**Kick-off: compact air cylinder with a suction cup**

Our carton packaging machines need a short air cylinder that carries a suction cup. It presses the cup onto a carton or sheet, grips it by vacuum, draws it back and lets it go. We need 2,000 a year, at a factory cost of 90 euros or less, cup and air fittings included.

**Work**
- Stroke 60 to 80 mm, with a stop at each end.
- At least 250 N of push at 6 bar. Out and back within 10% of each other, so that one valve setting serves both.
- Working pressure up to 10 bar, proof 15 bar.
- Cartons up to 0.5 kg. Grip 20 N or more at 0.6 bar of vacuum, inside a 40 mm circle.
- Vacuum passage at least 2.5 mm across everywhere, because of paper dust.
- The cup's mount turns no more than 1 degree under 1 N m.
- 20 cycles a minute, two shifts. The machine's flow controls hold the speed to 0.5 m/s.
- During set-up people lean on whatever sticks out behind: 250 N sideways, without damage.

**Room**
- Fixed part: 55 mm wide, 85 mm deep over the air fittings, 130 mm long.
- Overall, cup drawn back: 280 mm.
- Mass at most 1.1 kg.
- No hose on the product side of the cylinder.

**What it meets**
- Two screws on one diagonal of a 34 mm square: M6 into either end face, or long M5 right through.
- Air lines of 1/4 inch tube, leaving toward the back.
- A vacuum hose with a 1/8 NPT female end, free to move with the unit.
- Our position switches, which slide into a dovetail slot 8 mm wide at the mouth and 13 mm at the root. They must see both ends of the stroke.

**Surroundings**
Indoors, 0 to 60 °C, dry, some paper dust, inside the machine's guard. The valve, flow controls and vacuum source belong to the machine.

**Design reasoning**

**What the brief loads**

The largest working thrust comes at 10 bar. The worst bending is 250 N on the tail with the cup drawn back. The worst twist is 1 N m with the cup fully out. Lengths below run from the body's tail face.

**1. Vacuum goes through the rod, out of the back**

No hose may run on the product side, so the rod is hollow. One alternative is a fixed 8 mm tube sliding inside a single rod. In a 32 mm bore that gives 754 mm² out and 603 mm² back, 20% apart against the 10% allowed, and its sliding seal would part drive air from vacuum. I let one rod diameter pass out of both ends. The forces are equal, and the hose rides on the tail. The price is 97 mm of tail behind the body.

**2. Bore 32, rod 16, stroke 70**

Area is π/4 × (32² − 16²) = 603 mm²: 362 N at 6 bar and 603 N at 10. A 25 mm bore with this rod gives only 174 N. A 40 mm bore would widen the 47.6 mm body to about 56 mm, over the limit. The rod's size comes from its joints: an M10 × 1 thread and a 12 mm seat must fit inside it.

**3. One extruded body, closed by circlips**

Bolted end covers would fit: two 16 mm covers, 70 mm of stroke and a 16 mm piston stack make 118 mm. They add two machined pieces, their bolts and their joints, so the cost aim counts against them. Instead, one 110 mm length of 6063-T6 holds everything. A die is worth buying for about 220 m of section a year, since it gives the switch channels and port pad without milling. A steel body would weigh 0.97 kg by itself.

Each end has a 34 mm seat, a cone down to 33 mm, and a 15 degree ramp into the bore. A phosphor bronze bushing stops on the cone, and a 34 × 1.5 circlip holds it outward. At 10 bar it pushes with π/4 × (33² − 16²) × 1 MPa = 654 N, about 7 MPa on the 0.85 mm deep groove.

**4. Air enters where the seal never goes**

The piston seal works between 16 and 89 mm. The 3 mm air passages lie at 12.5 and 92.5 mm, so no seal crosses a hole in service. At assembly the seal passes the tail passage inside the 33 mm step, without touching.

The ports are cut as straight 1/8-27 NPSF, in which taper elbows seal. They sit 6 mm above the axis, which leaves 3 mm of metal to the nearest mounting thread. Their floor is 1 mm over the tail's 33 mm step. Treated as a clamped disc at 15 bar, it sees 0.75 × 1.5 × (4.35/0.98)² = 22 MPa.

**5. The rod is two pieces, clamping the piston**

Both rods are 42CrMo4, drilled 6 mm, ground and hard chromed for the cycle rate. The cup rod's spigot carries a 7075 piston and a magnet carrier, and the tail rod screws on behind them. At 14 N m, with a torque factor of 0.2, the clamp is 7 kN. That puts 246 MPa on the 28.5 mm² thread relief.

Leaning on the tail gives 250 N × 98 mm = 24.5 N m at the bushing and about 22 N m at this joint. The clamped ring, 12.8 to 15.3 mm across, opens at about 7 kN × 3.25 mm = 23 N m. One O-ring in this joint keeps drive air out of the vacuum, and another stops air leaking past the piston along the spigot.

The magnet sits on an aluminium hub, 4 mm clear of the steel spigot and 5.3 mm from the floor of the switch channels.

**6. Turning is stopped inside the body's own corners**

An outside guide with a 10 mm bush and 3 mm walls adds 16 mm to a 47.6 mm body, over the 55 mm limit. The mounting uses only two corners, so two 8 mm guide rods run in the others. A milled 6061 plate joins them to the cup rod.

At full stroke 1 N m puts 21 N on each guide over 97 mm, which bends it 0.15 mm. With ±0.025 mm of play at 24 mm radius, the plate turns about 0.42 degrees. The guides still reach 4 mm past their 12 mm bushes.

**7. Stops are ribbed rubber rings**

Moving mass is about 0.46 kg (rods 0.27, guides 0.08, the rest 0.11). With a carton at 0.5 m/s that is ½ × 0.96 × 0.25 = 0.12 J. Each nitrile bumper is a 1 mm ring with six ribs, 3.5 × 3 mm and 0.5 mm high, that let air in between it and the bushing. Flat die-cut rings would be cheaper, but they mask the piston at the first push. Air cushions would lengthen the body.

**Making it**

- Body: extrude, saw, bore, drill and tap, hone, hard anodise, polish the bore. The seal needs lead-ins, and the threads are masked.
- Bushings, piston, carrier: turned from bar, with the fitted diameters in one chucking.
- Rods: turned and drilled, flats milled, ground, chromed. Both ends of the tail rod run one turning program.
- Guide rods: turned C45, tapped and broached, ground, chromed.
- Tail adapter: free-cutting steel, broached and blackened.
- Cup fitting: hexagon bar, so its spanner faces need no milling.
- Bumpers: moulded, for their ribs.
- Label: steel-rule die.
- Bought: low-friction piston seal, rod seals, O-rings, circlips, guide bushes, magnet, screws, thread tape, elbows and a 36 mm bellows cup.

**Putting it together**

1. Press the guide bushes into the body.
2. Lock the adapter into the tail rod with a 5 mm key through the rod.
3. Build carrier, magnet and piston onto the cup rod, screw on the tail rod, then add the seal and bumpers.
4. Grease the bore, rods and seals and slide the set in from the tail.
5. Push a sealed bushing over each rod and spring in the circlips.
6. Slide in the guides, add the plate, and tighten the M5 screws to 4 N m with the guides fully in.
7. Clamp the plate with the cup fitting at 9 N m, so that it stays where the guides put it.
8. Fit the cup, tape, elbows and label, then cycle and leak test.

**Verdict on each target**

- Stroke: met, 70 mm, with a stop each way.
- Force: met in mid-stroke, 362 N less about 50 N of friction, an estimate to be tested. Met at the first push too: a bumper lying flat would mask 290 mm², leaving 188 N before friction until air creeps under it, but the ribs touch on only 6 × 3.5 × 3 = 63 mm². That leaves (603 − 63) × 0.6 − 50 = 274 N. They may spread to 603 − (250 + 50) / 0.6 = 103 mm² as the load comes off, and to less if friction proves higher. To be tested: that they still spring back after long holds at 10 bar, and that the full ring behind them takes 0.12 J.
- Equal force: met, by one rod diameter.
- 10 bar: met by calculation. Proof 15: to be tested. The port floor holds at 22 MPa, or even three times that at the edge of its 3 mm passage, against a yield of about 170, and the bought elbows are a metal kind with a working pressure of 16 bar. Elbows rated for 10 would need their maker's word before a proof at 15. The stronger ones may cost more, and the room leaves 9 mm of depth if a make stands taller.
- Grip: the cup is rated 34 N. Its 24 mm opening alone gives 27 N at 0.6 bar. To be tested on cartons. Lip 36 mm, met.
- Vacuum passage: met, 3.2 mm at the adapter.
- Turning: met, about 0.42 degrees.
- 250 N on the tail: **missed on the hose's own fitting**, and to be tested on the adapter. The rod itself sees only about 91 MPa, but the piston joint starts to open on one side at barely 5% more, which a lean on the hose's own fitting, further out, can reach, so its torque must be controlled. It must also rise above 14 N m, to a value worked out for a lean on that fitting and for the scatter of thread friction, which alone can use up the 5%, and tested on the rods' spanner flats. The rear elbow, 6.5 mm out behind the body, is not checked for this load: its stud and swivel must be worked out with the maker's figures, or the elbow shielded, before release.
- Speed and cycle rate: life to be tested. Unthrottled, the rod could strike with an estimated 0.58 J, about three times what the 1 mm rings behind the ribs take, so the flow controls are essential.
- Room: met. 47.6 mm wide, 76 mm deep over the elbows, 116.5 mm long with the rear elbow, 275 mm overall, and no hose in front.
- Mass: met, about 0.93 kg (body 0.33, rods 0.27, bushings 0.08, guides 0.08, the rest about 0.17).
- Screws, tubes, hose, switch slot: met, but a bracket on the front face must stay within the plate's two cut corners, since any thickness behind the plate takes finger room from the gap. The two elbows stand in line, so the front one must be swivelled about 8 degrees upward for its tube to pass the rear one. Switching at both ends to be tested.
- Temperature: nitrile seals suit 0 to 60 °C. Dust to be tested, since the short bushings have no wipers.
- Cost: not costed. Pieces, bought parts and assembly must be priced and summed against the 90 euros before release.

Other trade-offs:
- The gap behind the plate is 25 mm, the least for a finger in ISO 13854, because people are there during set-up and 2 mm would pinch. That is with the bumper ribs unloaded: air holding the cup back can flatten them by 0.5 mm and leave 24.5, a miss, so the cup rod and guides must grow by 1 mm. The 25 mm gap, in place of 2, takes 23 mm more of cup rod and guides, and the plate turns 0.42 degrees instead of 0.23. Opening the guard must still vent the cylinder.
- Elbows need a torque limit: 9 N m brings the port wall near yield, by estimate. A lower torque that still seals at 15 bar has yet to be found.
- The rods leave 0.04 mm a side for grinding, so their bar must be accurate and free of seams.

The model that follows doesn't yet have the tighter piston joint or the longer cup rod and guides, which must be settled before we release the cylinder for production.

design.py (build123d, millimetres) builds the pieces and their assembly, and ends with product, the parts list, where each made piece names the folder of its shop programs. Its other words: bodies: what moves as one, the first standing still; joins: how the copies of a body hold; joints: a tree, each at 0 in the pose drawn; holds_by: the pair that keeps a setting, or hand, or load; flexible: thin and springy; stops: copies that meet at the end of a range; order: each copy with the way it comes from, and how far; show: about six seconds of the product at work; stands: false if it is held, hung or bolted down; mounted: what a wall, door or bench holds; part_of: the larger machine; in_place: wound, tied or threaded where it sits; yearly: how many are made in a year; spec: the ratings, loads, sizes and flows of such a product; tolerances: datums, sizes and fits that matter, by piece.

FILE: design.py
"""Compact guided air cylinder, 32 bore x 70 stroke, with a hollow through rod that carries vacuum to a bellows cup."""
import math

from build123d import *


ROD_D = 16
BORE, STROKE = 32, 70
RUN_FIT, SLIP_FIT = 0.08, 0.04  # taken off the shaft; the run fit leaves room for chrome and anodising
EDGE = 0.3  # broken edges
LEAD_L, LEAD_W = 0.7, 0.4  # 30 degree lead-in that a seal or bush passes
NPT_D, NPT_TIP_D, NPT_PITCH, NPT_TAPER = 10.29, 9.99, 0.941, 1 / 16  # 1/8-27 NPT, ASME B1.20.1: the pipe, and the crest at the tip

# Body: y runs from the tail face to the cup end
BODY_L, HALF = 110, 23.8
LOBE_FROM, LOBE_TO = 14.5, 19.5  # flat of a corner lobe
VALLEY_AT, VALLEY_H, RIB_AT, RIB_H, RIB_TIP = 10.5, 21, 6.5, 23, 1.2
CHANNEL_MOUTH, CHANNEL_ROOT, CHANNEL_FLOOR = 8, 13, 19.3  # dovetail for position switches
PAD_X, PAD_W, PAD_ROOT_W = 27.8, 32.5, 34.5  # port face
PROFILE_R = 0.6
HOLE_PITCH, CORNER_D = 34, 9
MOUNT_AT = [(-HOLE_PITCH / 2, HOLE_PITCH / 2), (HOLE_PITCH / 2, -HOLE_PITCH / 2)]
GUIDE_AT = [(HOLE_PITCH / 2, HOLE_PITCH / 2), (-HOLE_PITCH / 2, -HOLE_PITCH / 2)]
MOUNT_D, MOUNT_PITCH, MOUNT_SINK, MOUNT_DEPTH = 6, 1, 7, 19  # M6-7H at both ends, under a counterbore for an M5 cap head
MOUNT_HOLE = 5.2  # drilled right through, for a long M5 bolt (ISO 21287 asks 5.1)
SEAT_D, CLIP_D, CLIP_SLOT, CLIP_T = 34, 35.7, 1.6, 1.5  # circlip DIN 472 34 x 1.5 and its groove
CLIP_AT, CLIP_TURN = 2.6, 12
SEAT_DEPTH, SEAT_ANGLE = 5.5, 30  # the seat ends in a cone that leads the bushing's O-ring in and stops its flange, with 0.2 of end play
SPIGOT_D, SPIGOT_DEPTH, RAMP_ANGLE = 33, 14, 15  # the piston seal passes the tail's air passage in this wider step, and meets the bore on a ramp
PORT_Y, PORT_Z = (12.5, 90), 6  # the deep straight ports keep 3 of metal to the mounting hole's thread and counterbore
PORT_D, PORT_CORE = 10, 8.7  # 1/8-27 NPSF, ASME B1.20.3: the straight port for soft metal, in which a taper fitting wedges and seals
PORT_TAP, PORT_DEPTH = 8.9, 10.4  # a bottoming tap with a lead of one pitch leaves the standard's 7.9 of full thread
PASSAGE_Y, PASSAGE_D, PASSAGE_DEPTH = (12.5, 92.5), 3, 18  # from each port's floor into the bore; no seal crosses them
LABEL_L, LABEL_W, LABEL_T, LABEL_R, LABEL_Y, LABEL_Z = 27, 13, 0.1, 1, 50, -8.5

# Bushing: z runs inward from the boss
BOSS_D, BOSS_H = 22.4, 3  # the squeezed circlip needs 22.6 clear
FLANGE_D, FLANGE_T, BUSHING_L = 33.8, 1.4, 10.9
SEAL_D, SEAL_H, SEAL_AT, SEAL_GROOVE = 22, 4, 4.2, 4.5  # rod seal 16 x 22 x 4
CORD, GLAND_DEPTH, GLAND_W = 1.5, 1.15, 2.1  # static O-rings and their grooves
BUSHING_RING, BUSHING_RING_AT = 30, 8

# Screwed joint: piston and adapter are set for good (14 N m, high-strength thread lock), the cup fitting comes off (9 N m, medium strength)
PILOT_D, PILOT_L, PILOT_RING, PILOT_RING_AT = 12, 6, 9.5, 3.3
STUD_D, STUD_PITCH, STUD_THREAD, RELIEF_D, RELIEF_L = 10, 1, 11, 8.5, 2  # M10 x 1
STUD_L = STUD_THREAD + RELIEF_L + PILOT_L
SOCKET_L, SOCKET_TAP, SOCKET_DEPTH, VACUUM_D = 6.5, 21, 23, 6

# Grips for tools
FLAT_AF, FLAT_L, FLAT_R, FLAT_TURN = 14, 7, 8, 45  # spanner flats on each rod's outer end, which never reach a seal
NOSE_L, NOSE_W = 1.7, 0.6  # 20 degree lead-in on the cup rod, for the rod seal
ADAPTER_KEY, GUIDE_KEY = 5, 4  # hexagon sockets: a long key reaches the first through the tail rod, the second through a corner hole
KEY_OVER, CHIP_ROOM = 0.1, 2  # by so much a socket's pilot hole is wider and deeper

# Piston
PISTON_D, PISTON_T = 31.6, 8
PISTON_GROOVE_D, PISTON_GROOVE_W, PISTON_SEAL_W, PISTON_SEAL_GRIP = 24, 3.2, 3, 0.2  # low-friction piston seal 32 x 24 x 3
MAGNET_D, MAGNET_ID, MAGNET_T = 28, 20, 3
CARRIER_T, HUB_D, HUB_L = 5, 19.8, 3.2
BUMPER_D, BUMPER_T = 25, 1.5
BUMPER_RIBS, BUMPER_RIB_L, BUMPER_RIB_W, BUMPER_RIB_H = 6, 3.5, 3, 0.5  # part of the bumper's thickness; air gets in between them at the first push

# Tail adapter
TAIL_OUT = 84  # bright rod outside the body when the cup is drawn back
COLLAR_T, CONE_L, CONE_D, ADAPTER_L, ADAPTER_HOLE, ADAPTER_SINK = 1, 2.5, 12, 13, 3.2, 4.6
NPT_L, NPT_CHAMFER = 7.5, 0.8
NPT_ROOT = 8.8  # thread relief under the tape
TAPE_D, TAPE_L = 11.4, 5

# Tool plate, kept from turning by two guide rods in the body's corner holes
PLATE_GAP, PLATE_T, PLATE_HALF, PLATE_FLAT, PLATE_R = 25, 10, 23, 1.5, 6  # the gap leaves room for a finger (ISO 13854)
EAR_T, EAR_FROM, EAR_ROOT_R = 5.5, 9, 7
SCREW_D, SCREW_PITCH, SCREW_L, SCREW_HOLE, SCREW_HEAD_D, SCREW_HEAD_H = 5, 0.8, 12, 5.3, 8.5, 5  # ISO 4762 M5 x 12, at 4 N m
PLATE_HOLE, POCKET_W, POCKET_L, POCKET_R = 12.5, 14.3, 18, 3.5  # the pocket keys the plate to the cup rod's flats, and lets the guides place it
PLATE_WEB = PLATE_T - FLAT_L
GUIDE_D, GUIDE_L, GUIDE_TAP, GUIDE_DEPTH = 8, 113, 12, 14
RECESS_D, RECESS_L, GUIDE_EDGE = 8.1, 2, 0.1  # each guide rod stands in a recess, on an end whose edge is barely broken: 160 MPa on the plate
GUIDE_FIT = 0.05  # f7 once chromed, as the bush asks
BUSH_D, BUSH_L = 10, 12  # wrapped bush 8 x 10 x 12 in an H7 seat

# Cup and its fitting
HEX_AF, HEX_H, POST_D, POST_L, BEAD_D, BEAD_L, FITTING_HOLE = 17, 5, 10, 6, 12, 3, 4
NECK_D, NECK_BORE = 18, 9  # free sizes: the neck stretches and seals on the post
RIM_D, RIM_AT, LIP_D, CUP_L = 29, 24.5, 36, 28
FOLDS = [(NECK_D, 7.5), (25, 9.5), (25, 13), (20.5, 14.5), (32, 17), (32, 20), (23, 22)]  # diameter and height of each turn of the bellows
CUP_WALL = 2.5  # measured along the radius

# Elbow: z runs outward from the port face, the tube goes in from +x
ELBOW_IN, ELBOW_ORIFICE, SWIVEL_D = 5.5, 4.6, 7
ELBOW_OUT, ELBOW_AF, ELBOW_HEX_H, ELBOW_AXIS = 3.3, 12, 6.2, 18.5
ELBOW_D, ELBOW_NECK_L, KNEE_W, BARREL_FROM, BARREL_TO = 11.5, 3, 9, 4.5, 16.5
TUBE_D, RELEASE_D, RELEASE_GAP, RELEASE_T = 6.35, 11.6, 0.8, 1.7  # for 1/4 inch tube
COLLET_D, COLLET_L, COLLET_HEAD = 8.4, 5, 9.4

# Places along y with the cup drawn back
BOSS_Y = CLIP_AT + CLIP_T - BOSS_H  # pressure holds bushing and circlip outward
PISTON_Y = BOSS_Y + BUSHING_L + BUMPER_T
SHOULDER_Y = PISTON_Y + PISTON_T + CARRIER_T
PLATE_Y = BODY_L + PLATE_GAP
ROD_END_Y, CUP_Y = PLATE_Y + FLAT_L, PLATE_Y + PLATE_T + HEX_H
TAIL_ROD_L, CUP_ROD_L = TAIL_OUT + PISTON_Y, ROD_END_Y - SHOULDER_Y

UP = (Align.CENTER, Align.CENTER, Align.MIN)


def section(*points):
    """The half section (radius, z) of a round shape, to be revolved about z."""
    with BuildSketch(Plane.XZ) as half:
        Polygon(*points, align=None)
    return half.sketch


def band(d1, d2, z, width):
    """The section of a groove or ring between two diameters, from z upward."""
    return section((d1 / 2, z), (d2 / 2, z), (d2 / 2, z + width), (d1 / 2, z + width))


def cone_length(d1, d2, angle):
    """The length of a cone from d1 down to d2, whose side leans by angle."""
    return (d1 - d2) / 2 / math.tan(math.radians(angle))


def gland(d, z):
    """The groove for a static O-ring in a shaft of diameter d, centred on z."""
    return band(d - 2 * GLAND_DEPTH, d, z - GLAND_W / 2, GLAND_W)


def stud():
    """Outline of the thread, relief and pilot that reach from z = 0 down into a rod."""
    pilot, tip = (PILOT_D - SLIP_FIT) / 2, 0.7 * STUD_PITCH
    return [(STUD_D / 2 - tip, -STUD_L), (STUD_D / 2, tip - STUD_L), (STUD_D / 2, STUD_THREAD - STUD_L), (RELIEF_D / 2, STUD_THREAD - STUD_L),
            (RELIEF_D / 2, -PILOT_L), (pilot - EDGE, -PILOT_L), (pilot, EDGE - PILOT_L)]


def socket(z, way):
    """The section of the seat and thread that take a stud, in a rod's end at z; way points into the rod."""
    core = (STUD_D - STUD_PITCH) / 2
    outline = [(0, 0), (PILOT_D / 2 + LEAD_W, 0), (PILOT_D / 2, LEAD_L), (PILOT_D / 2, SOCKET_L), (STUD_D / 2, SOCKET_L), (STUD_D / 2, SOCKET_TAP),
               (core, SOCKET_TAP), (core, SOCKET_DEPTH), (0, SOCKET_DEPTH + core * math.tan(math.radians(20)))]
    return section(*[(r, z + way * depth) for r, depth in outline])


def flats(z):
    """The section of two spanner flats at a rod's end at z; each runs out in an arc that leads the rod seal on."""
    with BuildSketch(Plane.XZ) as cut:
        with Locations((0, z)), GridLocations(FLAT_AF + 2 * FLAT_R, 0, 2, 1):
            SlotCenterToCenter(2 * FLAT_L, 2 * FLAT_R, rotation=90)
    return cut.sketch


def key_socket(af):
    """The room of a hexagon socket and its pilot hole, from z = 0 upward."""
    pilot, depth = af + KEY_OVER, af + CHIP_ROOM
    with BuildPart() as room:
        with BuildSketch():
            RegularPolygon(af / 2, 6, major_radius=False)
        extrude(amount=af)
        revolve(section((0, 0), (pilot / 2, 0), (pilot / 2, depth), (0, depth + cone_length(pilot, 0, 70))))
    return room.part


def body_outline():
    """The extruded section in x and z: three sides with a switch channel, and the port face."""
    half_side = [(LOBE_TO, HALF), (LOBE_FROM, HALF), (VALLEY_AT, VALLEY_H), (RIB_AT, RIB_H), (CHANNEL_MOUTH / 2, RIB_H),
                 (CHANNEL_MOUTH / 2, RIB_H - RIB_TIP), (CHANNEL_ROOT / 2, CHANNEL_FLOOR)]
    side = half_side + [(-u, v) for u, v in reversed(half_side)]
    half_pad = [(-HALF, LOBE_TO), (-HALF, PAD_ROOT_W / 2), (-PAD_X, PAD_W / 2)]
    pad = half_pad + [(x, -z) for x, z in reversed(half_pad)]
    return [(-u, -v) for u, v in side] + [(v, -u) for u, v in side] + side + pad


def make_body():
    tail_face, cup_face = Plane.XZ, Plane((0, BODY_L, 0), x_dir=(1, 0, 0), z_dir=(0, 1, 0))
    port_face = Plane((-PAD_X, 0, PORT_Z), x_dir=(0, 1, 0), z_dir=(-1, 0, 0))
    cone_end, ramp_end = SEAT_DEPTH + cone_length(SEAT_D, SPIGOT_D, SEAT_ANGLE), SPIGOT_DEPTH + cone_length(SPIGOT_D, BORE, RAMP_ANGLE)
    seat = section((0, 0), (SEAT_D / 2, 0), (SEAT_D / 2, SEAT_DEPTH), (SPIGOT_D / 2, cone_end), (SPIGOT_D / 2, SPIGOT_DEPTH), (BORE / 2, ramp_end), (0, ramp_end))
    with BuildPart() as body:
        with BuildSketch(tail_face) as profile:
            Polygon(*body_outline(), align=None)
            fillet(profile.vertices(), PROFILE_R)
            Circle(BORE / 2, mode=Mode.SUBTRACT)
            with Locations(*GUIDE_AT):
                Circle(CORNER_D / 2, mode=Mode.SUBTRACT)
            with Locations(*MOUNT_AT):
                Circle(MOUNT_HOLE / 2, mode=Mode.SUBTRACT)
        extrude(amount=-BODY_L)
        for cut in (seat, band(SEAT_D, CLIP_D, CLIP_AT, CLIP_SLOT)):
            revolve(cut.rotate(Axis.X, -90), Axis.Y, mode=Mode.SUBTRACT)
        with Locations(tail_face), Locations(*MOUNT_AT):
            CounterBoreHole(MOUNT_D / 2, CORNER_D / 2, MOUNT_SINK, MOUNT_DEPTH)
        with Locations(tail_face), Locations(*MOUNT_AT, *GUIDE_AT):
            CounterSinkHole(CORNER_D / 2, CORNER_D / 2 + EDGE, MOUNT_SINK, 90)
        mirror(about=Plane.XZ.offset(-BODY_L / 2), mode=Mode.INTERSECT)  # both ends are machined alike
        with Locations(cup_face), Locations(*[(x, -z) for x, z in GUIDE_AT]):
            CounterSinkHole(BUSH_D / 2, BUSH_D / 2 + LEAD_W, BUSH_L, 60)
        with Locations(port_face), Locations(*[(y, 0) for y in PORT_Y]):
            CounterBoreHole(PORT_CORE / 2, PORT_D / 2, PORT_TAP, PORT_DEPTH)
        with Locations(port_face), Locations(*[(y, 0) for y in PASSAGE_Y]):
            Hole(PASSAGE_D / 2, PASSAGE_DEPTH)
    return body.part


def make_bushing():
    spigot, step = SPIGOT_D - RUN_FIT, BOSS_H + FLANGE_T
    with BuildPart() as bushing:
        revolve(section((0, 0), (BOSS_D / 2, 0), (BOSS_D / 2, BOSS_H), (FLANGE_D / 2, BOSS_H), (FLANGE_D / 2, step),
                        (spigot / 2, step + cone_length(FLANGE_D, spigot, SEAT_ANGLE)), (spigot / 2, BUSHING_L), (0, BUSHING_L)))
        Cylinder(ROD_D / 2, BUSHING_L, align=UP, mode=Mode.SUBTRACT)
        chamfer(bushing.edges().group_by(Axis.Z)[0] + bushing.edges().group_by(Axis.Z)[-1], EDGE)
        revolve(gland(SPIGOT_D, BUSHING_RING_AT), mode=Mode.SUBTRACT)
        revolve(band(ROD_D, SEAL_D, SEAL_AT, SEAL_GROOVE), mode=Mode.SUBTRACT)
    return bushing.part


def make_piston():
    with BuildPart() as piston:
        Cylinder(PISTON_D / 2, PISTON_T, align=UP)
        chamfer(piston.edges().filter_by(GeomType.CIRCLE), EDGE)
        with Locations((0, 0, PISTON_T), Rot(X=180)):
            CounterSinkHole(PILOT_D / 2, PILOT_D / 2 + LEAD_W, counter_sink_angle=60)
        revolve(band(PISTON_GROOVE_D, BORE, (PISTON_T - PISTON_GROOVE_W) / 2, PISTON_GROOVE_W), mode=Mode.SUBTRACT)
    return piston.part


def make_magnet_carrier():
    with BuildPart() as carrier:
        revolve(band(PILOT_D, MAGNET_D, 0, CARRIER_T))
        revolve(band(HUB_D, MAGNET_D, 0, HUB_L), mode=Mode.SUBTRACT)
        chamfer(carrier.edges().group_by(Axis.Z)[0] + carrier.edges().group_by(Axis.Z)[-1], EDGE)
    return carrier.part


def make_tail_rod():
    with BuildPart() as rod:
        revolve(band(VACUUM_D, ROD_D - RUN_FIT, 0, TAIL_ROD_L))
        chamfer(rod.edges().filter_by(GeomType.CIRCLE).group_by(SortBy.RADIUS)[-1], EDGE)
        revolve(socket(0, 1), mode=Mode.SUBTRACT)
        revolve(socket(TAIL_ROD_L, -1), mode=Mode.SUBTRACT)
        extrude(flats(0), amount=ROD_D, both=True, mode=Mode.SUBTRACT)
    return rod.part


def make_cup_rod():
    """z = 0 is where the tail rod's end clamps the piston on the pilot."""
    r, shoulder = (ROD_D - RUN_FIT) / 2, PISTON_T + CARRIER_T
    end = shoulder + CUP_ROD_L
    with BuildPart() as rod:
        revolve(section((VACUUM_D / 2, -STUD_L), *stud(), ((PILOT_D - SLIP_FIT) / 2, shoulder), (r - EDGE, shoulder), (r, shoulder + EDGE),
                        (r, end - NOSE_L), (r - NOSE_W, end), (VACUUM_D / 2, end)))
        for z in (-PILOT_RING_AT, PISTON_T / 2):
            revolve(gland(PILOT_D, z), mode=Mode.SUBTRACT)
        revolve(socket(end, -1), mode=Mode.SUBTRACT)
        extrude(flats(end), amount=ROD_D, both=True, mode=Mode.SUBTRACT)
    return rod.part


def pipe_thread():
    """The crest of the adapter's thread as (diameter, distance from the tip): a chamfer, the taper, then the pipe's own diameter."""
    start = NPT_TIP_D + NPT_TAPER * NPT_CHAMFER
    return [(start - 2 * NPT_CHAMFER, 0), (start, NPT_CHAMFER), (NPT_D, (NPT_D - NPT_TIP_D) / NPT_TAPER), (NPT_D, NPT_L)]


def make_tail_adapter():
    r, neck = (ROD_D - RUN_FIT) / 2, NPT_ROOT / 2
    with BuildPart() as adapter:
        revolve(section((0, -STUD_L), *stud(), ((PILOT_D - SLIP_FIT) / 2, 0), (r, 0), (r, COLLAR_T), (CONE_D / 2, COLLAR_T + CONE_L), (neck, COLLAR_T + CONE_L),
                        (neck, ADAPTER_L - NPT_L), *[(d / 2, ADAPTER_L - back) for d, back in reversed(pipe_thread())], (0, ADAPTER_L)))
        revolve(gland(PILOT_D, -PILOT_RING_AT), mode=Mode.SUBTRACT)
        with Locations((0, 0, ADAPTER_L)):
            CounterSinkHole(ADAPTER_HOLE / 2, ADAPTER_SINK / 2, counter_sink_angle=90)
        with Locations((0, 0, -STUD_L)):
            add(key_socket(ADAPTER_KEY), mode=Mode.SUBTRACT)
    return adapter.part


def make_cup_fitting():
    """A hollow screw: its hexagon clamps the tool plate to the rod, and its beaded post holds the cup."""
    root = PLATE_WEB + HEX_H
    bead, end = root + POST_L, root + POST_L + BEAD_L
    with BuildPart() as fitting:
        with BuildSketch(Plane.XY.offset(PLATE_WEB)):
            RegularPolygon(HEX_AF / 2, 6, major_radius=False)
        extrude(amount=HEX_H)
        revolve(section((0, -STUD_L), *stud(), ((PILOT_D - SLIP_FIT) / 2, root), (POST_D / 2, root), (POST_D / 2, bead), (BEAD_D / 2, bead),
                        (BEAD_D / 2, bead + BEAD_L / 3), (POST_D / 2 - EDGE, end), (0, end)))
        revolve(gland(PILOT_D, -PILOT_RING_AT), mode=Mode.SUBTRACT)
        Hole(FITTING_HOLE / 2)
    return fitting.part


def plate_outline():
    """Two ears carry the guide rods; the other two corners are cut away to clear an M6 mounting screw and its washer."""
    ear = [(-PLATE_HALF, PLATE_FLAT), (-PLATE_HALF, -PLATE_HALF), (PLATE_FLAT, -PLATE_HALF)]
    return ear + [(-x, -y) for x, y in ear]


def make_tool_plate():
    """z = 0 is the face toward the cup."""
    with BuildPart() as plate:
        with BuildSketch() as outline:
            Polygon(*plate_outline(), align=None)
            fillet(outline.vertices(), PLATE_R)
        extrude(amount=PLATE_T)
        with BuildSketch():
            with Locations(*[(way * (EAR_FROM + PLATE_HALF),) * 2 for way in (1, -1)]):
                RectangleRounded(2 * PLATE_HALF, 2 * PLATE_HALF, EAR_ROOT_R)
        extrude(amount=PLATE_T - EAR_T, mode=Mode.SUBTRACT)
        with BuildSketch(Plane.XY.offset(PLATE_WEB)):
            RectangleRounded(POCKET_W, POCKET_L, POCKET_R, rotation=FLAT_TURN)
        extrude(amount=FLAT_L, mode=Mode.SUBTRACT)
        Hole(PLATE_HOLE / 2)
        with Locations((0, 0, PLATE_T)), Locations(*GUIDE_AT):
            CounterBoreHole(SCREW_HOLE / 2, RECESS_D / 2, RECESS_L)
    return plate.part


def make_guide_rod():
    core = (SCREW_D - SCREW_PITCH) / 2
    with BuildPart() as rod:
        Cylinder((GUIDE_D - GUIDE_FIT) / 2, GUIDE_L, align=UP)
        chamfer(rod.edges().group_by(Axis.Z)[0], GUIDE_EDGE)
        chamfer(rod.edges().group_by(Axis.Z)[-1], EDGE)
        with Locations(Location((0, 0, GUIDE_L), (180, 0, 0))):
            add(key_socket(GUIDE_KEY), mode=Mode.SUBTRACT)
        revolve(section((0, 0), (SCREW_D / 2, 0), (SCREW_D / 2, GUIDE_TAP), (core, GUIDE_TAP), (core, GUIDE_DEPTH),
                        (0, GUIDE_DEPTH + core * math.tan(math.radians(20)))), mode=Mode.SUBTRACT)
    return rod.part


def make_ring(inside, outside, height):
    with BuildPart() as ring:
        revolve(band(inside, outside, 0, height))
    return ring.part

def make_bumper():
    """z = 0 is glued to the piston or carrier; the ribs meet the bushing."""
    with BuildPart() as bumper:
        revolve(band(ROD_D, BUMPER_D, 0, BUMPER_T - BUMPER_RIB_H))
        with BuildSketch(Plane.XY.offset(BUMPER_T - BUMPER_RIB_H)):
            with PolarLocations((ROD_D + BUMPER_D) / 4, BUMPER_RIBS):
                Rectangle(BUMPER_RIB_L, BUMPER_RIB_W)
        extrude(amount=BUMPER_RIB_H)
    return bumper.part


def make_label():
    with BuildPart() as label:
        with BuildSketch():
            RectangleRounded(LABEL_L, LABEL_W, LABEL_R)
        extrude(amount=LABEL_T)
    return label.part


def make_o_ring(bore, cord):
    with BuildPart() as ring:
        Torus((bore + cord) / 2, cord / 2)
    return ring.part


def make_rod_seal():
    """A U-cup: the heel lies on z = 0, and the lips open toward the pressure and press on rod and groove."""
    r, w, h = ROD_D / 2, (SEAL_D - ROD_D) / 2, SEAL_H
    flank = [(0.1, 0), (0.1, 0.4), (-0.12, 0.8), (0.1, 1), (0.3, 1)]
    with BuildPart() as seal:
        revolve(section(*[(r + u * w, v * h) for u, v in flank], (r + w / 2, h / 2), *[(r + w - u * w, v * h) for u, v in reversed(flank)]))
    return seal.part


def make_piston_seal():
    """A Z-ring about z = 0: its folded web presses a narrow crown lightly on the bore."""
    root, h, w = PISTON_GROOVE_D / 2, (BORE - PISTON_GROOVE_D) / 2, PISTON_SEAL_W / 2
    flank = [(0, 0.2), (0.1, 1), (0.55, 1), (0.62, -0.3), (0.7, 1), (0.85, 1), (1, 0.2)]
    rim = flank + [(1 - u, -v) for u, v in flank]
    with BuildPart() as seal:
        revolve(section(*[(root - PISTON_SEAL_GRIP + u * (h + 2 * PISTON_SEAL_GRIP), v * w) for u, v in rim]))
    return seal.part

def make_circlip():
    """Sprung into its groove, with the gap toward -x."""
    r, back, lug, gap, spread, plier_hole = CLIP_D / 2, 3.3, 5.4, 9, 58, 2.5
    with BuildPart() as clip:
        with BuildSketch():
            Circle(r)
            with Locations((-0.2 * back, 0)):
                Circle(r - 0.8 * back, mode=Mode.SUBTRACT)
            with PolarLocations(r - lug / 2, 2, 180 - spread / 2, spread, endpoint=True):
                RectangleRounded(lug, lug + 1, 2)
                Circle(plier_hole / 2, mode=Mode.SUBTRACT)
            Circle(r, mode=Mode.INTERSECT)
            Rectangle(CLIP_D, gap, align=(Align.MAX, Align.CENTER), mode=Mode.SUBTRACT)
        extrude(amount=CLIP_T)
    return clip.part


def make_screw():
    with BuildPart() as screw:
        Cylinder(SCREW_HEAD_D / 2, SCREW_HEAD_H, align=UP)
        Cylinder(SCREW_D / 2, SCREW_L, align=(Align.CENTER, Align.CENTER, Align.MAX))
        chamfer(screw.edges().group_by(Axis.Z)[0] + screw.edges().group_by(Axis.Z)[-1], 0.5)
        with BuildSketch(Plane.XY.offset(SCREW_HEAD_H)):
            RegularPolygon(2, 6, major_radius=False)
        extrude(amount=-SCREW_HEAD_H / 2, mode=Mode.SUBTRACT)
    return screw.part


def make_cup_bellows():
    """The firm part of the cup: its neck is stretched over the fitting's bead."""
    outside = [(NECK_D / 2, 0), *[(d / 2, z) for d, z in FOLDS], (RIM_D / 2, RIM_AT)]
    inside = [(NECK_D / 2 - CUP_WALL, POST_L), *[(r - CUP_WALL, z) for r, z in outside[1:]]]
    with BuildPart() as bellows:
        with BuildSketch(Plane.XZ):
            with BuildLine():
                FilletPolyline(*outside, radius=[1, 2.2, 2.2, 0.6, 2.2, 2.2, 0.6])
                FilletPolyline(*inside, radius=0.6)
                Polyline(outside[0], (NECK_BORE / 2, 0), (NECK_BORE / 2, POST_L), inside[0])
                Line(outside[-1], inside[-1])
            make_face()
        revolve(axis=Axis.Z)
    return bellows.part


def make_cup_lip():
    """The soft sealing lip, moulded onto the bellows."""
    with BuildPart() as lip:
        revolve(section((RIM_D / 2 - CUP_WALL, RIM_AT), (RIM_D / 2, RIM_AT), (LIP_D / 2, CUP_L - 1.2), (LIP_D / 2, CUP_L), (LIP_D / 2 - 1, CUP_L)))
        fillet(lip.edges().filter_by(GeomType.CIRCLE).group_by(SortBy.RADIUS)[-1], 0.5)
    return lip.part


def make_elbow_stud():
    """Its taper thread is drawn parallel, at the port's size."""
    top = ELBOW_OUT + ELBOW_HEX_H
    with BuildPart() as stud:
        with BuildSketch(Plane.XY.offset(ELBOW_OUT)):
            RegularPolygon(ELBOW_AF / 2, 6, major_radius=False, rotation=15)
        extrude(amount=ELBOW_HEX_H)
        revolve(section((0, ELBOW_OUT), (ELBOW_AF / 2, ELBOW_OUT), (ELBOW_AF, ELBOW_OUT + ELBOW_HEX_H / 2), (ELBOW_AF / 2, top), (0, top)), mode=Mode.INTERSECT)
        revolve(section((0, -ELBOW_IN), (PORT_D / 2 - 0.6, -ELBOW_IN), (PORT_D / 2, 0.6 - ELBOW_IN), (PORT_D / 2, top), (SWIVEL_D / 2, top), (SWIVEL_D / 2, top + ELBOW_NECK_L), (0, top + ELBOW_NECK_L)))
        Hole(ELBOW_ORIFICE / 2)
    return stud.part


def make_elbow_body():
    foot = ELBOW_OUT + ELBOW_HEX_H
    tube_axis = Plane((0, 0, ELBOW_AXIS), x_dir=(0, 1, 0), z_dir=(1, 0, 0))
    along_tube = Axis(tube_axis.origin, tube_axis.z_dir)
    with BuildPart() as elbow:
        with Locations((0, 0, ELBOW_AXIS)):
            Box(KNEE_W, KNEE_W, KNEE_W)
        fillet(elbow.edges(), 2.8)
        revolve(section((0, foot), (ELBOW_D / 2 - EDGE, foot), (ELBOW_D / 2, foot + EDGE), (ELBOW_D / 2, foot + ELBOW_NECK_L), (KNEE_W / 2 - EDGE, foot + ELBOW_NECK_L + 2), (KNEE_W / 2 - EDGE, ELBOW_AXIS), (0, ELBOW_AXIS)))
        barrel = section((0, 0), (KNEE_W / 2 - EDGE, 0), (ELBOW_D / 2, BARREL_FROM), (ELBOW_D / 2, BARREL_TO - 0.6), (ELBOW_D / 2 - 0.6, BARREL_TO), (0, BARREL_TO))
        revolve(tube_axis * barrel, along_tube)
        with Locations((0, 0, foot)):
            Cylinder(SWIVEL_D / 2, ELBOW_NECK_L, align=UP, mode=Mode.SUBTRACT)
            Cylinder(ELBOW_ORIFICE / 2, ELBOW_AXIS - foot + 2, align=UP, mode=Mode.SUBTRACT)
        with Locations(tube_axis.offset(BARREL_TO)):
            CounterBoreHole(TUBE_D / 2, COLLET_D / 2, COLLET_L, BARREL_TO)
        revolve(tube_axis * band(0, COLLET_HEAD, BARREL_TO - COLLET_L - RELEASE_GAP, RELEASE_GAP + 1), along_tube, mode=Mode.SUBTRACT)
    return elbow.part


def make_elbow_release_ring():
    """z = 0 is the mouth of the elbow's barrel."""
    with BuildPart() as ring:
        revolve(band(TUBE_D, RELEASE_D, RELEASE_GAP, RELEASE_T))
        fillet(ring.edges().group_by(Axis.Z)[-1], 0.4)
        revolve(band(TUBE_D, COLLET_D - 0.1, -COLLET_L, COLLET_L + RELEASE_GAP))
        revolve(band(TUBE_D, COLLET_HEAD - 0.1, -COLLET_L, 1))
    return ring.part


def at(y, way=1, x=0, z=0):
    """A place beside or on the cylinder's axis, with the piece's z along +y (way 1) or -y (way -1)."""
    return Location((x, y, HALF + z), (-90 * way, 0, 0))


def port(y):
    """The place of an elbow: its thread in the port, its tube mouth toward the tail."""
    return Plane((-PAD_X, y, HALF + PORT_Z), x_dir=(0, -1, 0), z_dir=(-1, 0, 0)).location


def both_ends(y):
    return [at(y), at(BODY_L - y, -1)]


if __name__ == "__main__":
    bushing, seal, circlip, bumper = make_bushing(), make_rod_seal(), make_circlip(), make_bumper()
    bushing_ring, joint_ring = make_o_ring(BUSHING_RING, CORD), make_o_ring(PILOT_RING, CORD)
    guide_rod, guide_bush, screw = make_guide_rod(), make_ring(GUIDE_D, BUSH_D, BUSH_L), make_screw()
    elbow_stud, elbow_body, release_ring = make_elbow_stud(), make_elbow_body(), make_elbow_release_ring()
    sealant = make_ring(PORT_D, NPT_D + 0.4, ELBOW_OUT)
    joint_ring_y = (PISTON_Y - PILOT_RING_AT, PISTON_Y + PISTON_T / 2, PILOT_RING_AT - TAIL_OUT, ROD_END_Y - PILOT_RING_AT)
    assembly = Compound(children=[
        Location((0, 0, HALF)) * make_body(),  # Body-1
        *[place * bushing for place in both_ends(BOSS_Y)],  # Bushing
        *[place * seal for place in both_ends(BOSS_Y + SEAL_AT)],  # Rod seal
        *[place * bushing_ring for place in both_ends(BOSS_Y + BUSHING_RING_AT)],  # Bushing O-ring
        *[place * Rot(Z=way * CLIP_TURN) * circlip for place, way in zip(both_ends(CLIP_AT), (1, -1))],  # Circlip
        *[at(BODY_L, -1, x, z) * guide_bush for x, z in GUIDE_AT],  # Guide bush
        at(PISTON_Y) * Rot(Z=-FLAT_TURN) * make_cup_rod(),  # Cup rod-1
        at(-TAIL_OUT) * Rot(Z=-FLAT_TURN) * make_tail_rod(),  # Tail rod-1
        at(PISTON_Y) * make_piston(),  # Piston-1
        at(PISTON_Y + PISTON_T / 2) * make_piston_seal(),  # Piston seal-1
        at(PISTON_Y + PISTON_T) * make_magnet_carrier(),  # Magnet carrier-1
        at(PISTON_Y + PISTON_T + HUB_L - MAGNET_T) * make_ring(MAGNET_ID, MAGNET_D, MAGNET_T),  # Magnet-1
        *[place * bumper for place in (at(PISTON_Y, -1), at(SHOULDER_Y))],  # Bumper
        *[at(y) * joint_ring for y in joint_ring_y],  # Joint O-ring
        at(-TAIL_OUT, -1) * make_tail_adapter(),  # Tail adapter-1
        at(-TAIL_OUT - COLLAR_T - CONE_L, -1) * make_ring(NPT_D, TAPE_D, TAPE_L),  # Thread tape-1
        at(PLATE_Y + PLATE_T, -1) * make_tool_plate(),  # Tool plate-1
        *[at(PLATE_Y + RECESS_L, -1, x, z) * guide_rod for x, z in GUIDE_AT],  # Guide rod
        *[at(PLATE_Y + EAR_T, 1, x, z) * screw for x, z in GUIDE_AT],  # Guide screw, thread lock
        at(ROD_END_Y) * make_cup_fitting(),  # Cup fitting-1
        at(CUP_Y) * make_cup_bellows(),  # Cup bellows-1
        at(CUP_Y) * make_cup_lip(),  # Cup lip-1
        *[port(y) * elbow_stud for y in PORT_Y],  # Elbow stud
        *[port(y) * sealant for y in PORT_Y],  # Elbow sealant
        *[port(y) * elbow_body for y in PORT_Y],  # Elbow body
        *[port(y) * Location((BARREL_TO, 0, ELBOW_AXIS), (0, 90, 0)) * release_ring for y in PORT_Y],  # Release ring
        Plane((-PAD_X, LABEL_Y, HALF + LABEL_Z), x_dir=(0, -1, 0), z_dir=(-1, 0, 0)).location * make_label(),  # Label-1
    ])


def thread(male, d, pitch, start, end):
    return {"male": male, "d": d, "pitch": pitch, "from": start, "to": end}


def socket_thread(z, way):
    return thread(False, STUD_D, STUD_PITCH, [0, 0, z + way * SOCKET_L], [0, 0, z + way * SOCKET_TAP])


STUD = thread(True, STUD_D, STUD_PITCH, [0, 0, -STUD_L], [0, 0, STUD_THREAD - STUD_L])
RATED_BAR, WORKING_BAR = 10, 6
NEWTONS_PER_BAR = math.pi / 4 * (BORE**2 - ROD_D**2) / 10  # 362 N each way at 6 bar, 603 N at 10
ELBOW = "metal push-in elbow 1/8 NPTF with sealant, 1/4 inch tube, swivelling, 16 bar"
CUP = "bellows suction cup 36 mm, 2.5 folds, polyurethane 60 and 30 Shore A, 34 N"
GUIDE_SCREWS = ["Guide screw, thread lock-1", "Guide screw, thread lock-2"]
PISTON_SET = ["Cup rod-1", "Tail rod-1", "Piston-1", "Piston seal-1", "Magnet carrier-1", "Magnet-1", "Bumper-1", "Bumper-2", "Joint O-ring-1", "Joint O-ring-2"]
TOOLING = ["Tool plate-1", "Guide rod-1", "Guide rod-2", *GUIDE_SCREWS, "Cup fitting-1", "Joint O-ring-4", "Cup bellows-1", "Cup lip-1"]
TAIL, CUP_END, PORT_SIDE = [0, -1, 0], [0, 1, 0], [-1, 0, 0]
ELBOW_MOUTH = [[-PAD_X - ELBOW_AXIS, y - BARREL_TO, HALF + PORT_Z] for y in PORT_Y]

product = {
    "name": "Compact through-rod air cylinder with suction cup",
    "yearly": 2000,
    "pieces": {
        "Body": {"folder": "body", "material": "aluminium 6063-T6", "finish": "#3d3a38 anodised aluminium",
                 "threads": [thread(False, PORT_D, NPT_PITCH, [-PAD_X, y, PORT_Z], [PORT_TAP - PAD_X, y, PORT_Z]) for y in PORT_Y]},
        "Bushing": {"folder": "bushing", "material": "phosphor bronze", "finish": "bronze"},
        "Cup rod": {"folder": "cup_rod", "material": "alloy steel 42CrMo4", "finish": "chrome", "threads": [STUD, socket_thread(ROD_END_Y - PISTON_Y, -1)]},
        "Tail rod": {"folder": "tail_rod", "material": "alloy steel 42CrMo4", "finish": "chrome", "threads": [socket_thread(0, 1), socket_thread(TAIL_ROD_L, -1)]},
        "Piston": {"folder": "piston", "material": "aluminium 7075-T6", "finish": "aluminium"},
        "Magnet carrier": {"folder": "magnet_carrier", "material": "aluminium 7075-T6", "finish": "aluminium"},
        "Bumper": {"folder": "bumper", "material": "rubber NBR", "finish": "black rubber"},
        "Tail adapter": {"folder": "tail_adapter", "material": "free-cutting steel 11SMnPb30", "finish": "blackened steel",
                         "threads": [STUD]},  # its 1/8 NPT thread is cut too, and drawn as a plain cone
        "Tool plate": {"folder": "tool_plate", "material": "aluminium 6061-T6", "finish": "aluminium"},
        "Guide rod": {"folder": "guide_rod", "material": "steel C45", "finish": "chrome"},
        "Cup fitting": {"folder": "cup_fitting", "material": "aluminium 6061-T6", "finish": "aluminium", "threads": [STUD]},
        "Label": {"folder": "label", "material": "PET", "finish": "white plastic"},
        "Rod seal": {"bought": "pneumatic rod seal 16 x 22 x 4, nitrile U-cup", "material": "rubber NBR", "finish": "black rubber"},
        "Piston seal": {"bought": "pneumatic piston seal 32 x 24 x 3, double-acting nitrile Z-ring", "material": "rubber NBR", "finish": "black rubber"},
        "Bushing O-ring": {"bought": "ORING 30x1.5", "material": "rubber NBR"},
        "Joint O-ring": {"bought": "ORING 9.5x1.5", "material": "rubber NBR"},
        "Circlip": {"bought": "bore circlip DIN 472 34 x 1.5, groove 35.7 x 1.6", "material": "spring steel", "finish": "blackened spring steel", "flexible": True},
        "Guide bush": {"bought": "wrapped composite bush 8 x 10 x 12", "material": "mild steel strip with sintered bronze and PTFE lining", "finish": "tin-plated steel", "grams": 2.5},
        "Guide screw, thread lock": {"bought": "ISO4762 M5x12", "finish": "blackened steel"},
        "Magnet": {"bought": "ring magnet 28 x 20 x 3, magnetised along, neodymium", "material": "neodymium magnet", "finish": "nickel", "grams": 7},
        "Cup bellows": {"bought": CUP, "material": "polyurethane rubber", "finish": "black rubber", "grams": 7},
        "Cup lip": {"bought": CUP, "material": "polyurethane rubber", "finish": "#b8640f rubber", "grams": 1},
        "Thread tape": {"bought": "PTFE thread seal tape", "material": "PTFE", "finish": "white plastic", "flexible": True},
        "Elbow stud": {"bought": ELBOW, "material": "brass", "finish": "nickel", "threads": [thread(True, PORT_D, NPT_PITCH, [0, 0, ELBOW_OUT], [0, 0, -ELBOW_IN])]},
        "Elbow sealant": {"bought": ELBOW, "material": "PTFE", "finish": "white plastic"},
        "Elbow body": {"bought": ELBOW, "material": "brass", "finish": "nickel"},
        "Release ring": {"bought": ELBOW, "material": "acetal (POM)", "finish": "#14935a plastic"},
    },
    "bodies": {"barrel": ["Body-1"], "rod": [*PISTON_SET, *TOOLING, "Tail adapter-1", "Joint O-ring-3", "Thread tape-1"],
               **{f"elbow {n}": [f"Elbow body-{n}"] for n in (1, 2)}, **{f"ring {n}": [f"Release ring-{n}"] for n in (1, 2)}},
    "joins": [["Guide bush-1", "Body-1", "press"], ["Guide bush-2", "Body-1", "press"],  # sold oversize and slit, drawn as closed rings of the seat's size
              ["Label-1", "Body-1", "glue"], ["Magnet-1", "Magnet carrier-1", "glue"], ["Bumper-1", "Piston-1", "glue"], ["Bumper-2", "Magnet carrier-1", "glue"],
              ["Tail rod-1", "Cup rod-1", "glue"], ["Tail adapter-1", "Tail rod-1", "glue"], ["Cup fitting-1", "Cup rod-1", "glue"],  # screwed, with thread lock
              ["Cup bellows-1", "Cup fitting-1", "snap"],  # the rubber neck is stretched over the bead
              ["Thread tape-1", "Tail adapter-1", "tie"]],  # a few turns that cling to the thread, drawn as a sleeve
    "joints": [{"name": "stroke", "type": "slide", "on": "barrel", "moves": "rod", "at": [0, PISTON_Y, HALF], "axis": CUP_END, "range": [0, STROKE], "holds_by": "load"},  # air alone holds it
               *[{"name": f"swivel {n}", "type": "hinge", "on": "barrel", "moves": f"elbow {n}", "at": [-PAD_X, y, HALF + PORT_Z], "axis": PORT_SIDE,
                  "holds_by": [f"Elbow stud-{n}", f"Elbow body-{n}"]} for n, y in enumerate(PORT_Y, 1)],  # by the friction of the elbow's own O-ring
               *[{"name": f"release {n}", "type": "slide", "on": f"elbow {n}", "moves": f"ring {n}", "at": mouth, "axis": CUP_END, "range": [0, RELEASE_GAP],
                  "holds_by": "hand"} for n, mouth in enumerate(ELBOW_MOUTH, 1)]],  # the elbow's own grip ring springs it back
    "stops": [{"joint": "stroke", "at": 0, "between": ["Bumper-1", "Bushing-1"]}, {"joint": "stroke", "at": STROKE, "between": ["Bumper-2", "Bushing-2"]}],
    "order": [
        {"put": ["Body-1"]},
        {"put": ["Guide bush-1", "Guide bush-2"], "from": CUP_END, "travel": 20},
        {"group": "adapter", "steps": [{"put": ["Tail adapter-1"]}, {"put": ["Joint O-ring-3"], "from": CUP_END, "travel": 25}]},
        {"group": "tail", "steps": [{"put": ["Tail rod-1"]}, {"put": ["@adapter"], "from": TAIL, "travel": 25}]},  # its cone leads the rod seal onto the rod
        {"group": "piston set", "steps": [
            {"put": ["Cup rod-1"]},
            {"put": ["Magnet carrier-1"], "from": TAIL, "travel": 40},
            {"put": ["Magnet-1"], "from": TAIL, "travel": 40},
            {"put": ["Joint O-ring-2"], "from": TAIL, "travel": 30},
            {"put": ["Piston-1"], "from": TAIL, "travel": 35},
            {"put": ["Joint O-ring-1"], "from": TAIL, "travel": 20},
            {"put": ["@tail"], "from": TAIL, "travel": 25},
            {"put": ["Piston seal-1"], "from": TAIL, "travel": 120},
            {"put": ["Bumper-1"], "from": TAIL, "travel": 120},
            {"put": ["Bumper-2"], "from": CUP_END, "travel": 125}]},
        {"put": ["@piston set"], "from": TAIL, "travel": 150},  # bore, rods and all seals are greased for life first
        *[step for n, side in ((1, TAIL), (2, CUP_END)) for step in (
            {"group": f"bushing {n}", "steps": [
                {"put": [f"Bushing-{n}"]},
                {"put": [f"Rod seal-{n}"], "from": [-v for v in side], "travel": 12},
                {"put": [f"Bushing O-ring-{n}"], "from": [-v for v in side], "travel": 12}]},
            {"put": [f"@bushing {n}"], "from": side, "travel": 115},
            {"put": [f"Circlip-{n}"], "from": side, "travel": 115})],
        {"put": ["Guide rod-1", "Guide rod-2"], "from": CUP_END, "travel": 95},
        {"put": ["Tool plate-1"], "from": CUP_END, "travel": 20},
        {"put": GUIDE_SCREWS, "from": CUP_END, "travel": 25},  # tightened with the guide rods right in, so that their bushes align them
        {"group": "fitting", "steps": [{"put": ["Cup fitting-1"]}, {"put": ["Joint O-ring-4"], "from": TAIL, "travel": 25}]},
        {"put": ["@fitting"], "from": CUP_END, "travel": 35},  # last, so that it clamps the plate where the guides have put it
        {"put": ["Cup bellows-1", "Cup lip-1"], "from": CUP_END, "travel": 15},
        {"put": ["Thread tape-1"], "in_place": "wound"},
        *[{"put": [f"Elbow stud-{n}", f"Elbow sealant-{n}", f"Elbow body-{n}", f"Release ring-{n}"], "from": PORT_SIDE, "travel": 15} for n in (1, 2)],
        {"put": ["Label-1"], "from": PORT_SIDE, "travel": 10}],
    "show": [{"move": {"stroke": STROKE}, "seconds": 1.5}, {"move": {"stroke": 0}, "seconds": 1.5}] * 2,
    "stands": False, "mounted": ["Body-1"], "part_of": "pick-and-place machine",
    "tolerances": {"Body": {"features": [{"at": [0, BODY_L / 2, BORE / 2], "size": "H8", "ra": 0.4},
                                         *[{"at": [0, y, SPIGOT_D / 2], "size": "H8", "ra": 0.8} for y in (BOSS_Y + BUSHING_RING_AT, BODY_L - BOSS_Y - BUSHING_RING_AT)],
                                         *[{"at": [x, BODY_L - BUSH_L / 2, z], "d": BUSH_D, "size": "H7"} for x, z in GUIDE_AT]]},
                   "Bushing": {"features": [{"at": [ROD_D / 2, 0, BOSS_H / 2], "size": "H7", "ra": 0.8}]}},

    "spec": {
        "work": [{"drive": "stroke", "by": "fluid", "out": "stroke", "travel": STROKE, "newtons": 250, "rated": round(WORKING_BAR * NEWTONS_PER_BAR)}],
        "loads": [{"in": "Body-1", "bar": RATED_BAR}, {"on": "Cup fitting-1", "newtons": round(RATED_BAR * NEWTONS_PER_BAR), "way": TAIL},
                  {"on": "Tail adapter-1", "newtons": 250, "way": [0, 0, -1]}],  # the last: a hand leans on the tail
        # each port ends in its own room of the bore; the third flow is the vacuum
        "flows": [{"of": "air", "bar": RATED_BAR, "in": ELBOW_MOUTH[0], "out": [0, PISTON_Y - BUMPER_T / 2, HALF + (BORE + BUMPER_D) / 4], "bore": 1.5},
                  {"of": "air", "bar": RATED_BAR, "in": ELBOW_MOUTH[1], "out": [0, BODY_L / 2, HALF + (BORE + ROD_D) / 4], "bore": 1.5},
                  {"of": "air", "bar": -0.6, "in": [0, CUP_Y + RIM_AT, HALF], "out": [0, 1 - TAIL_OUT - ADAPTER_L, HALF], "bore": 3}],
        "mates": [["Body-1", "1/8 NPSF"], ["Body-1", "M6"], ["Tail adapter-1", "1/8 NPT"]]},
}
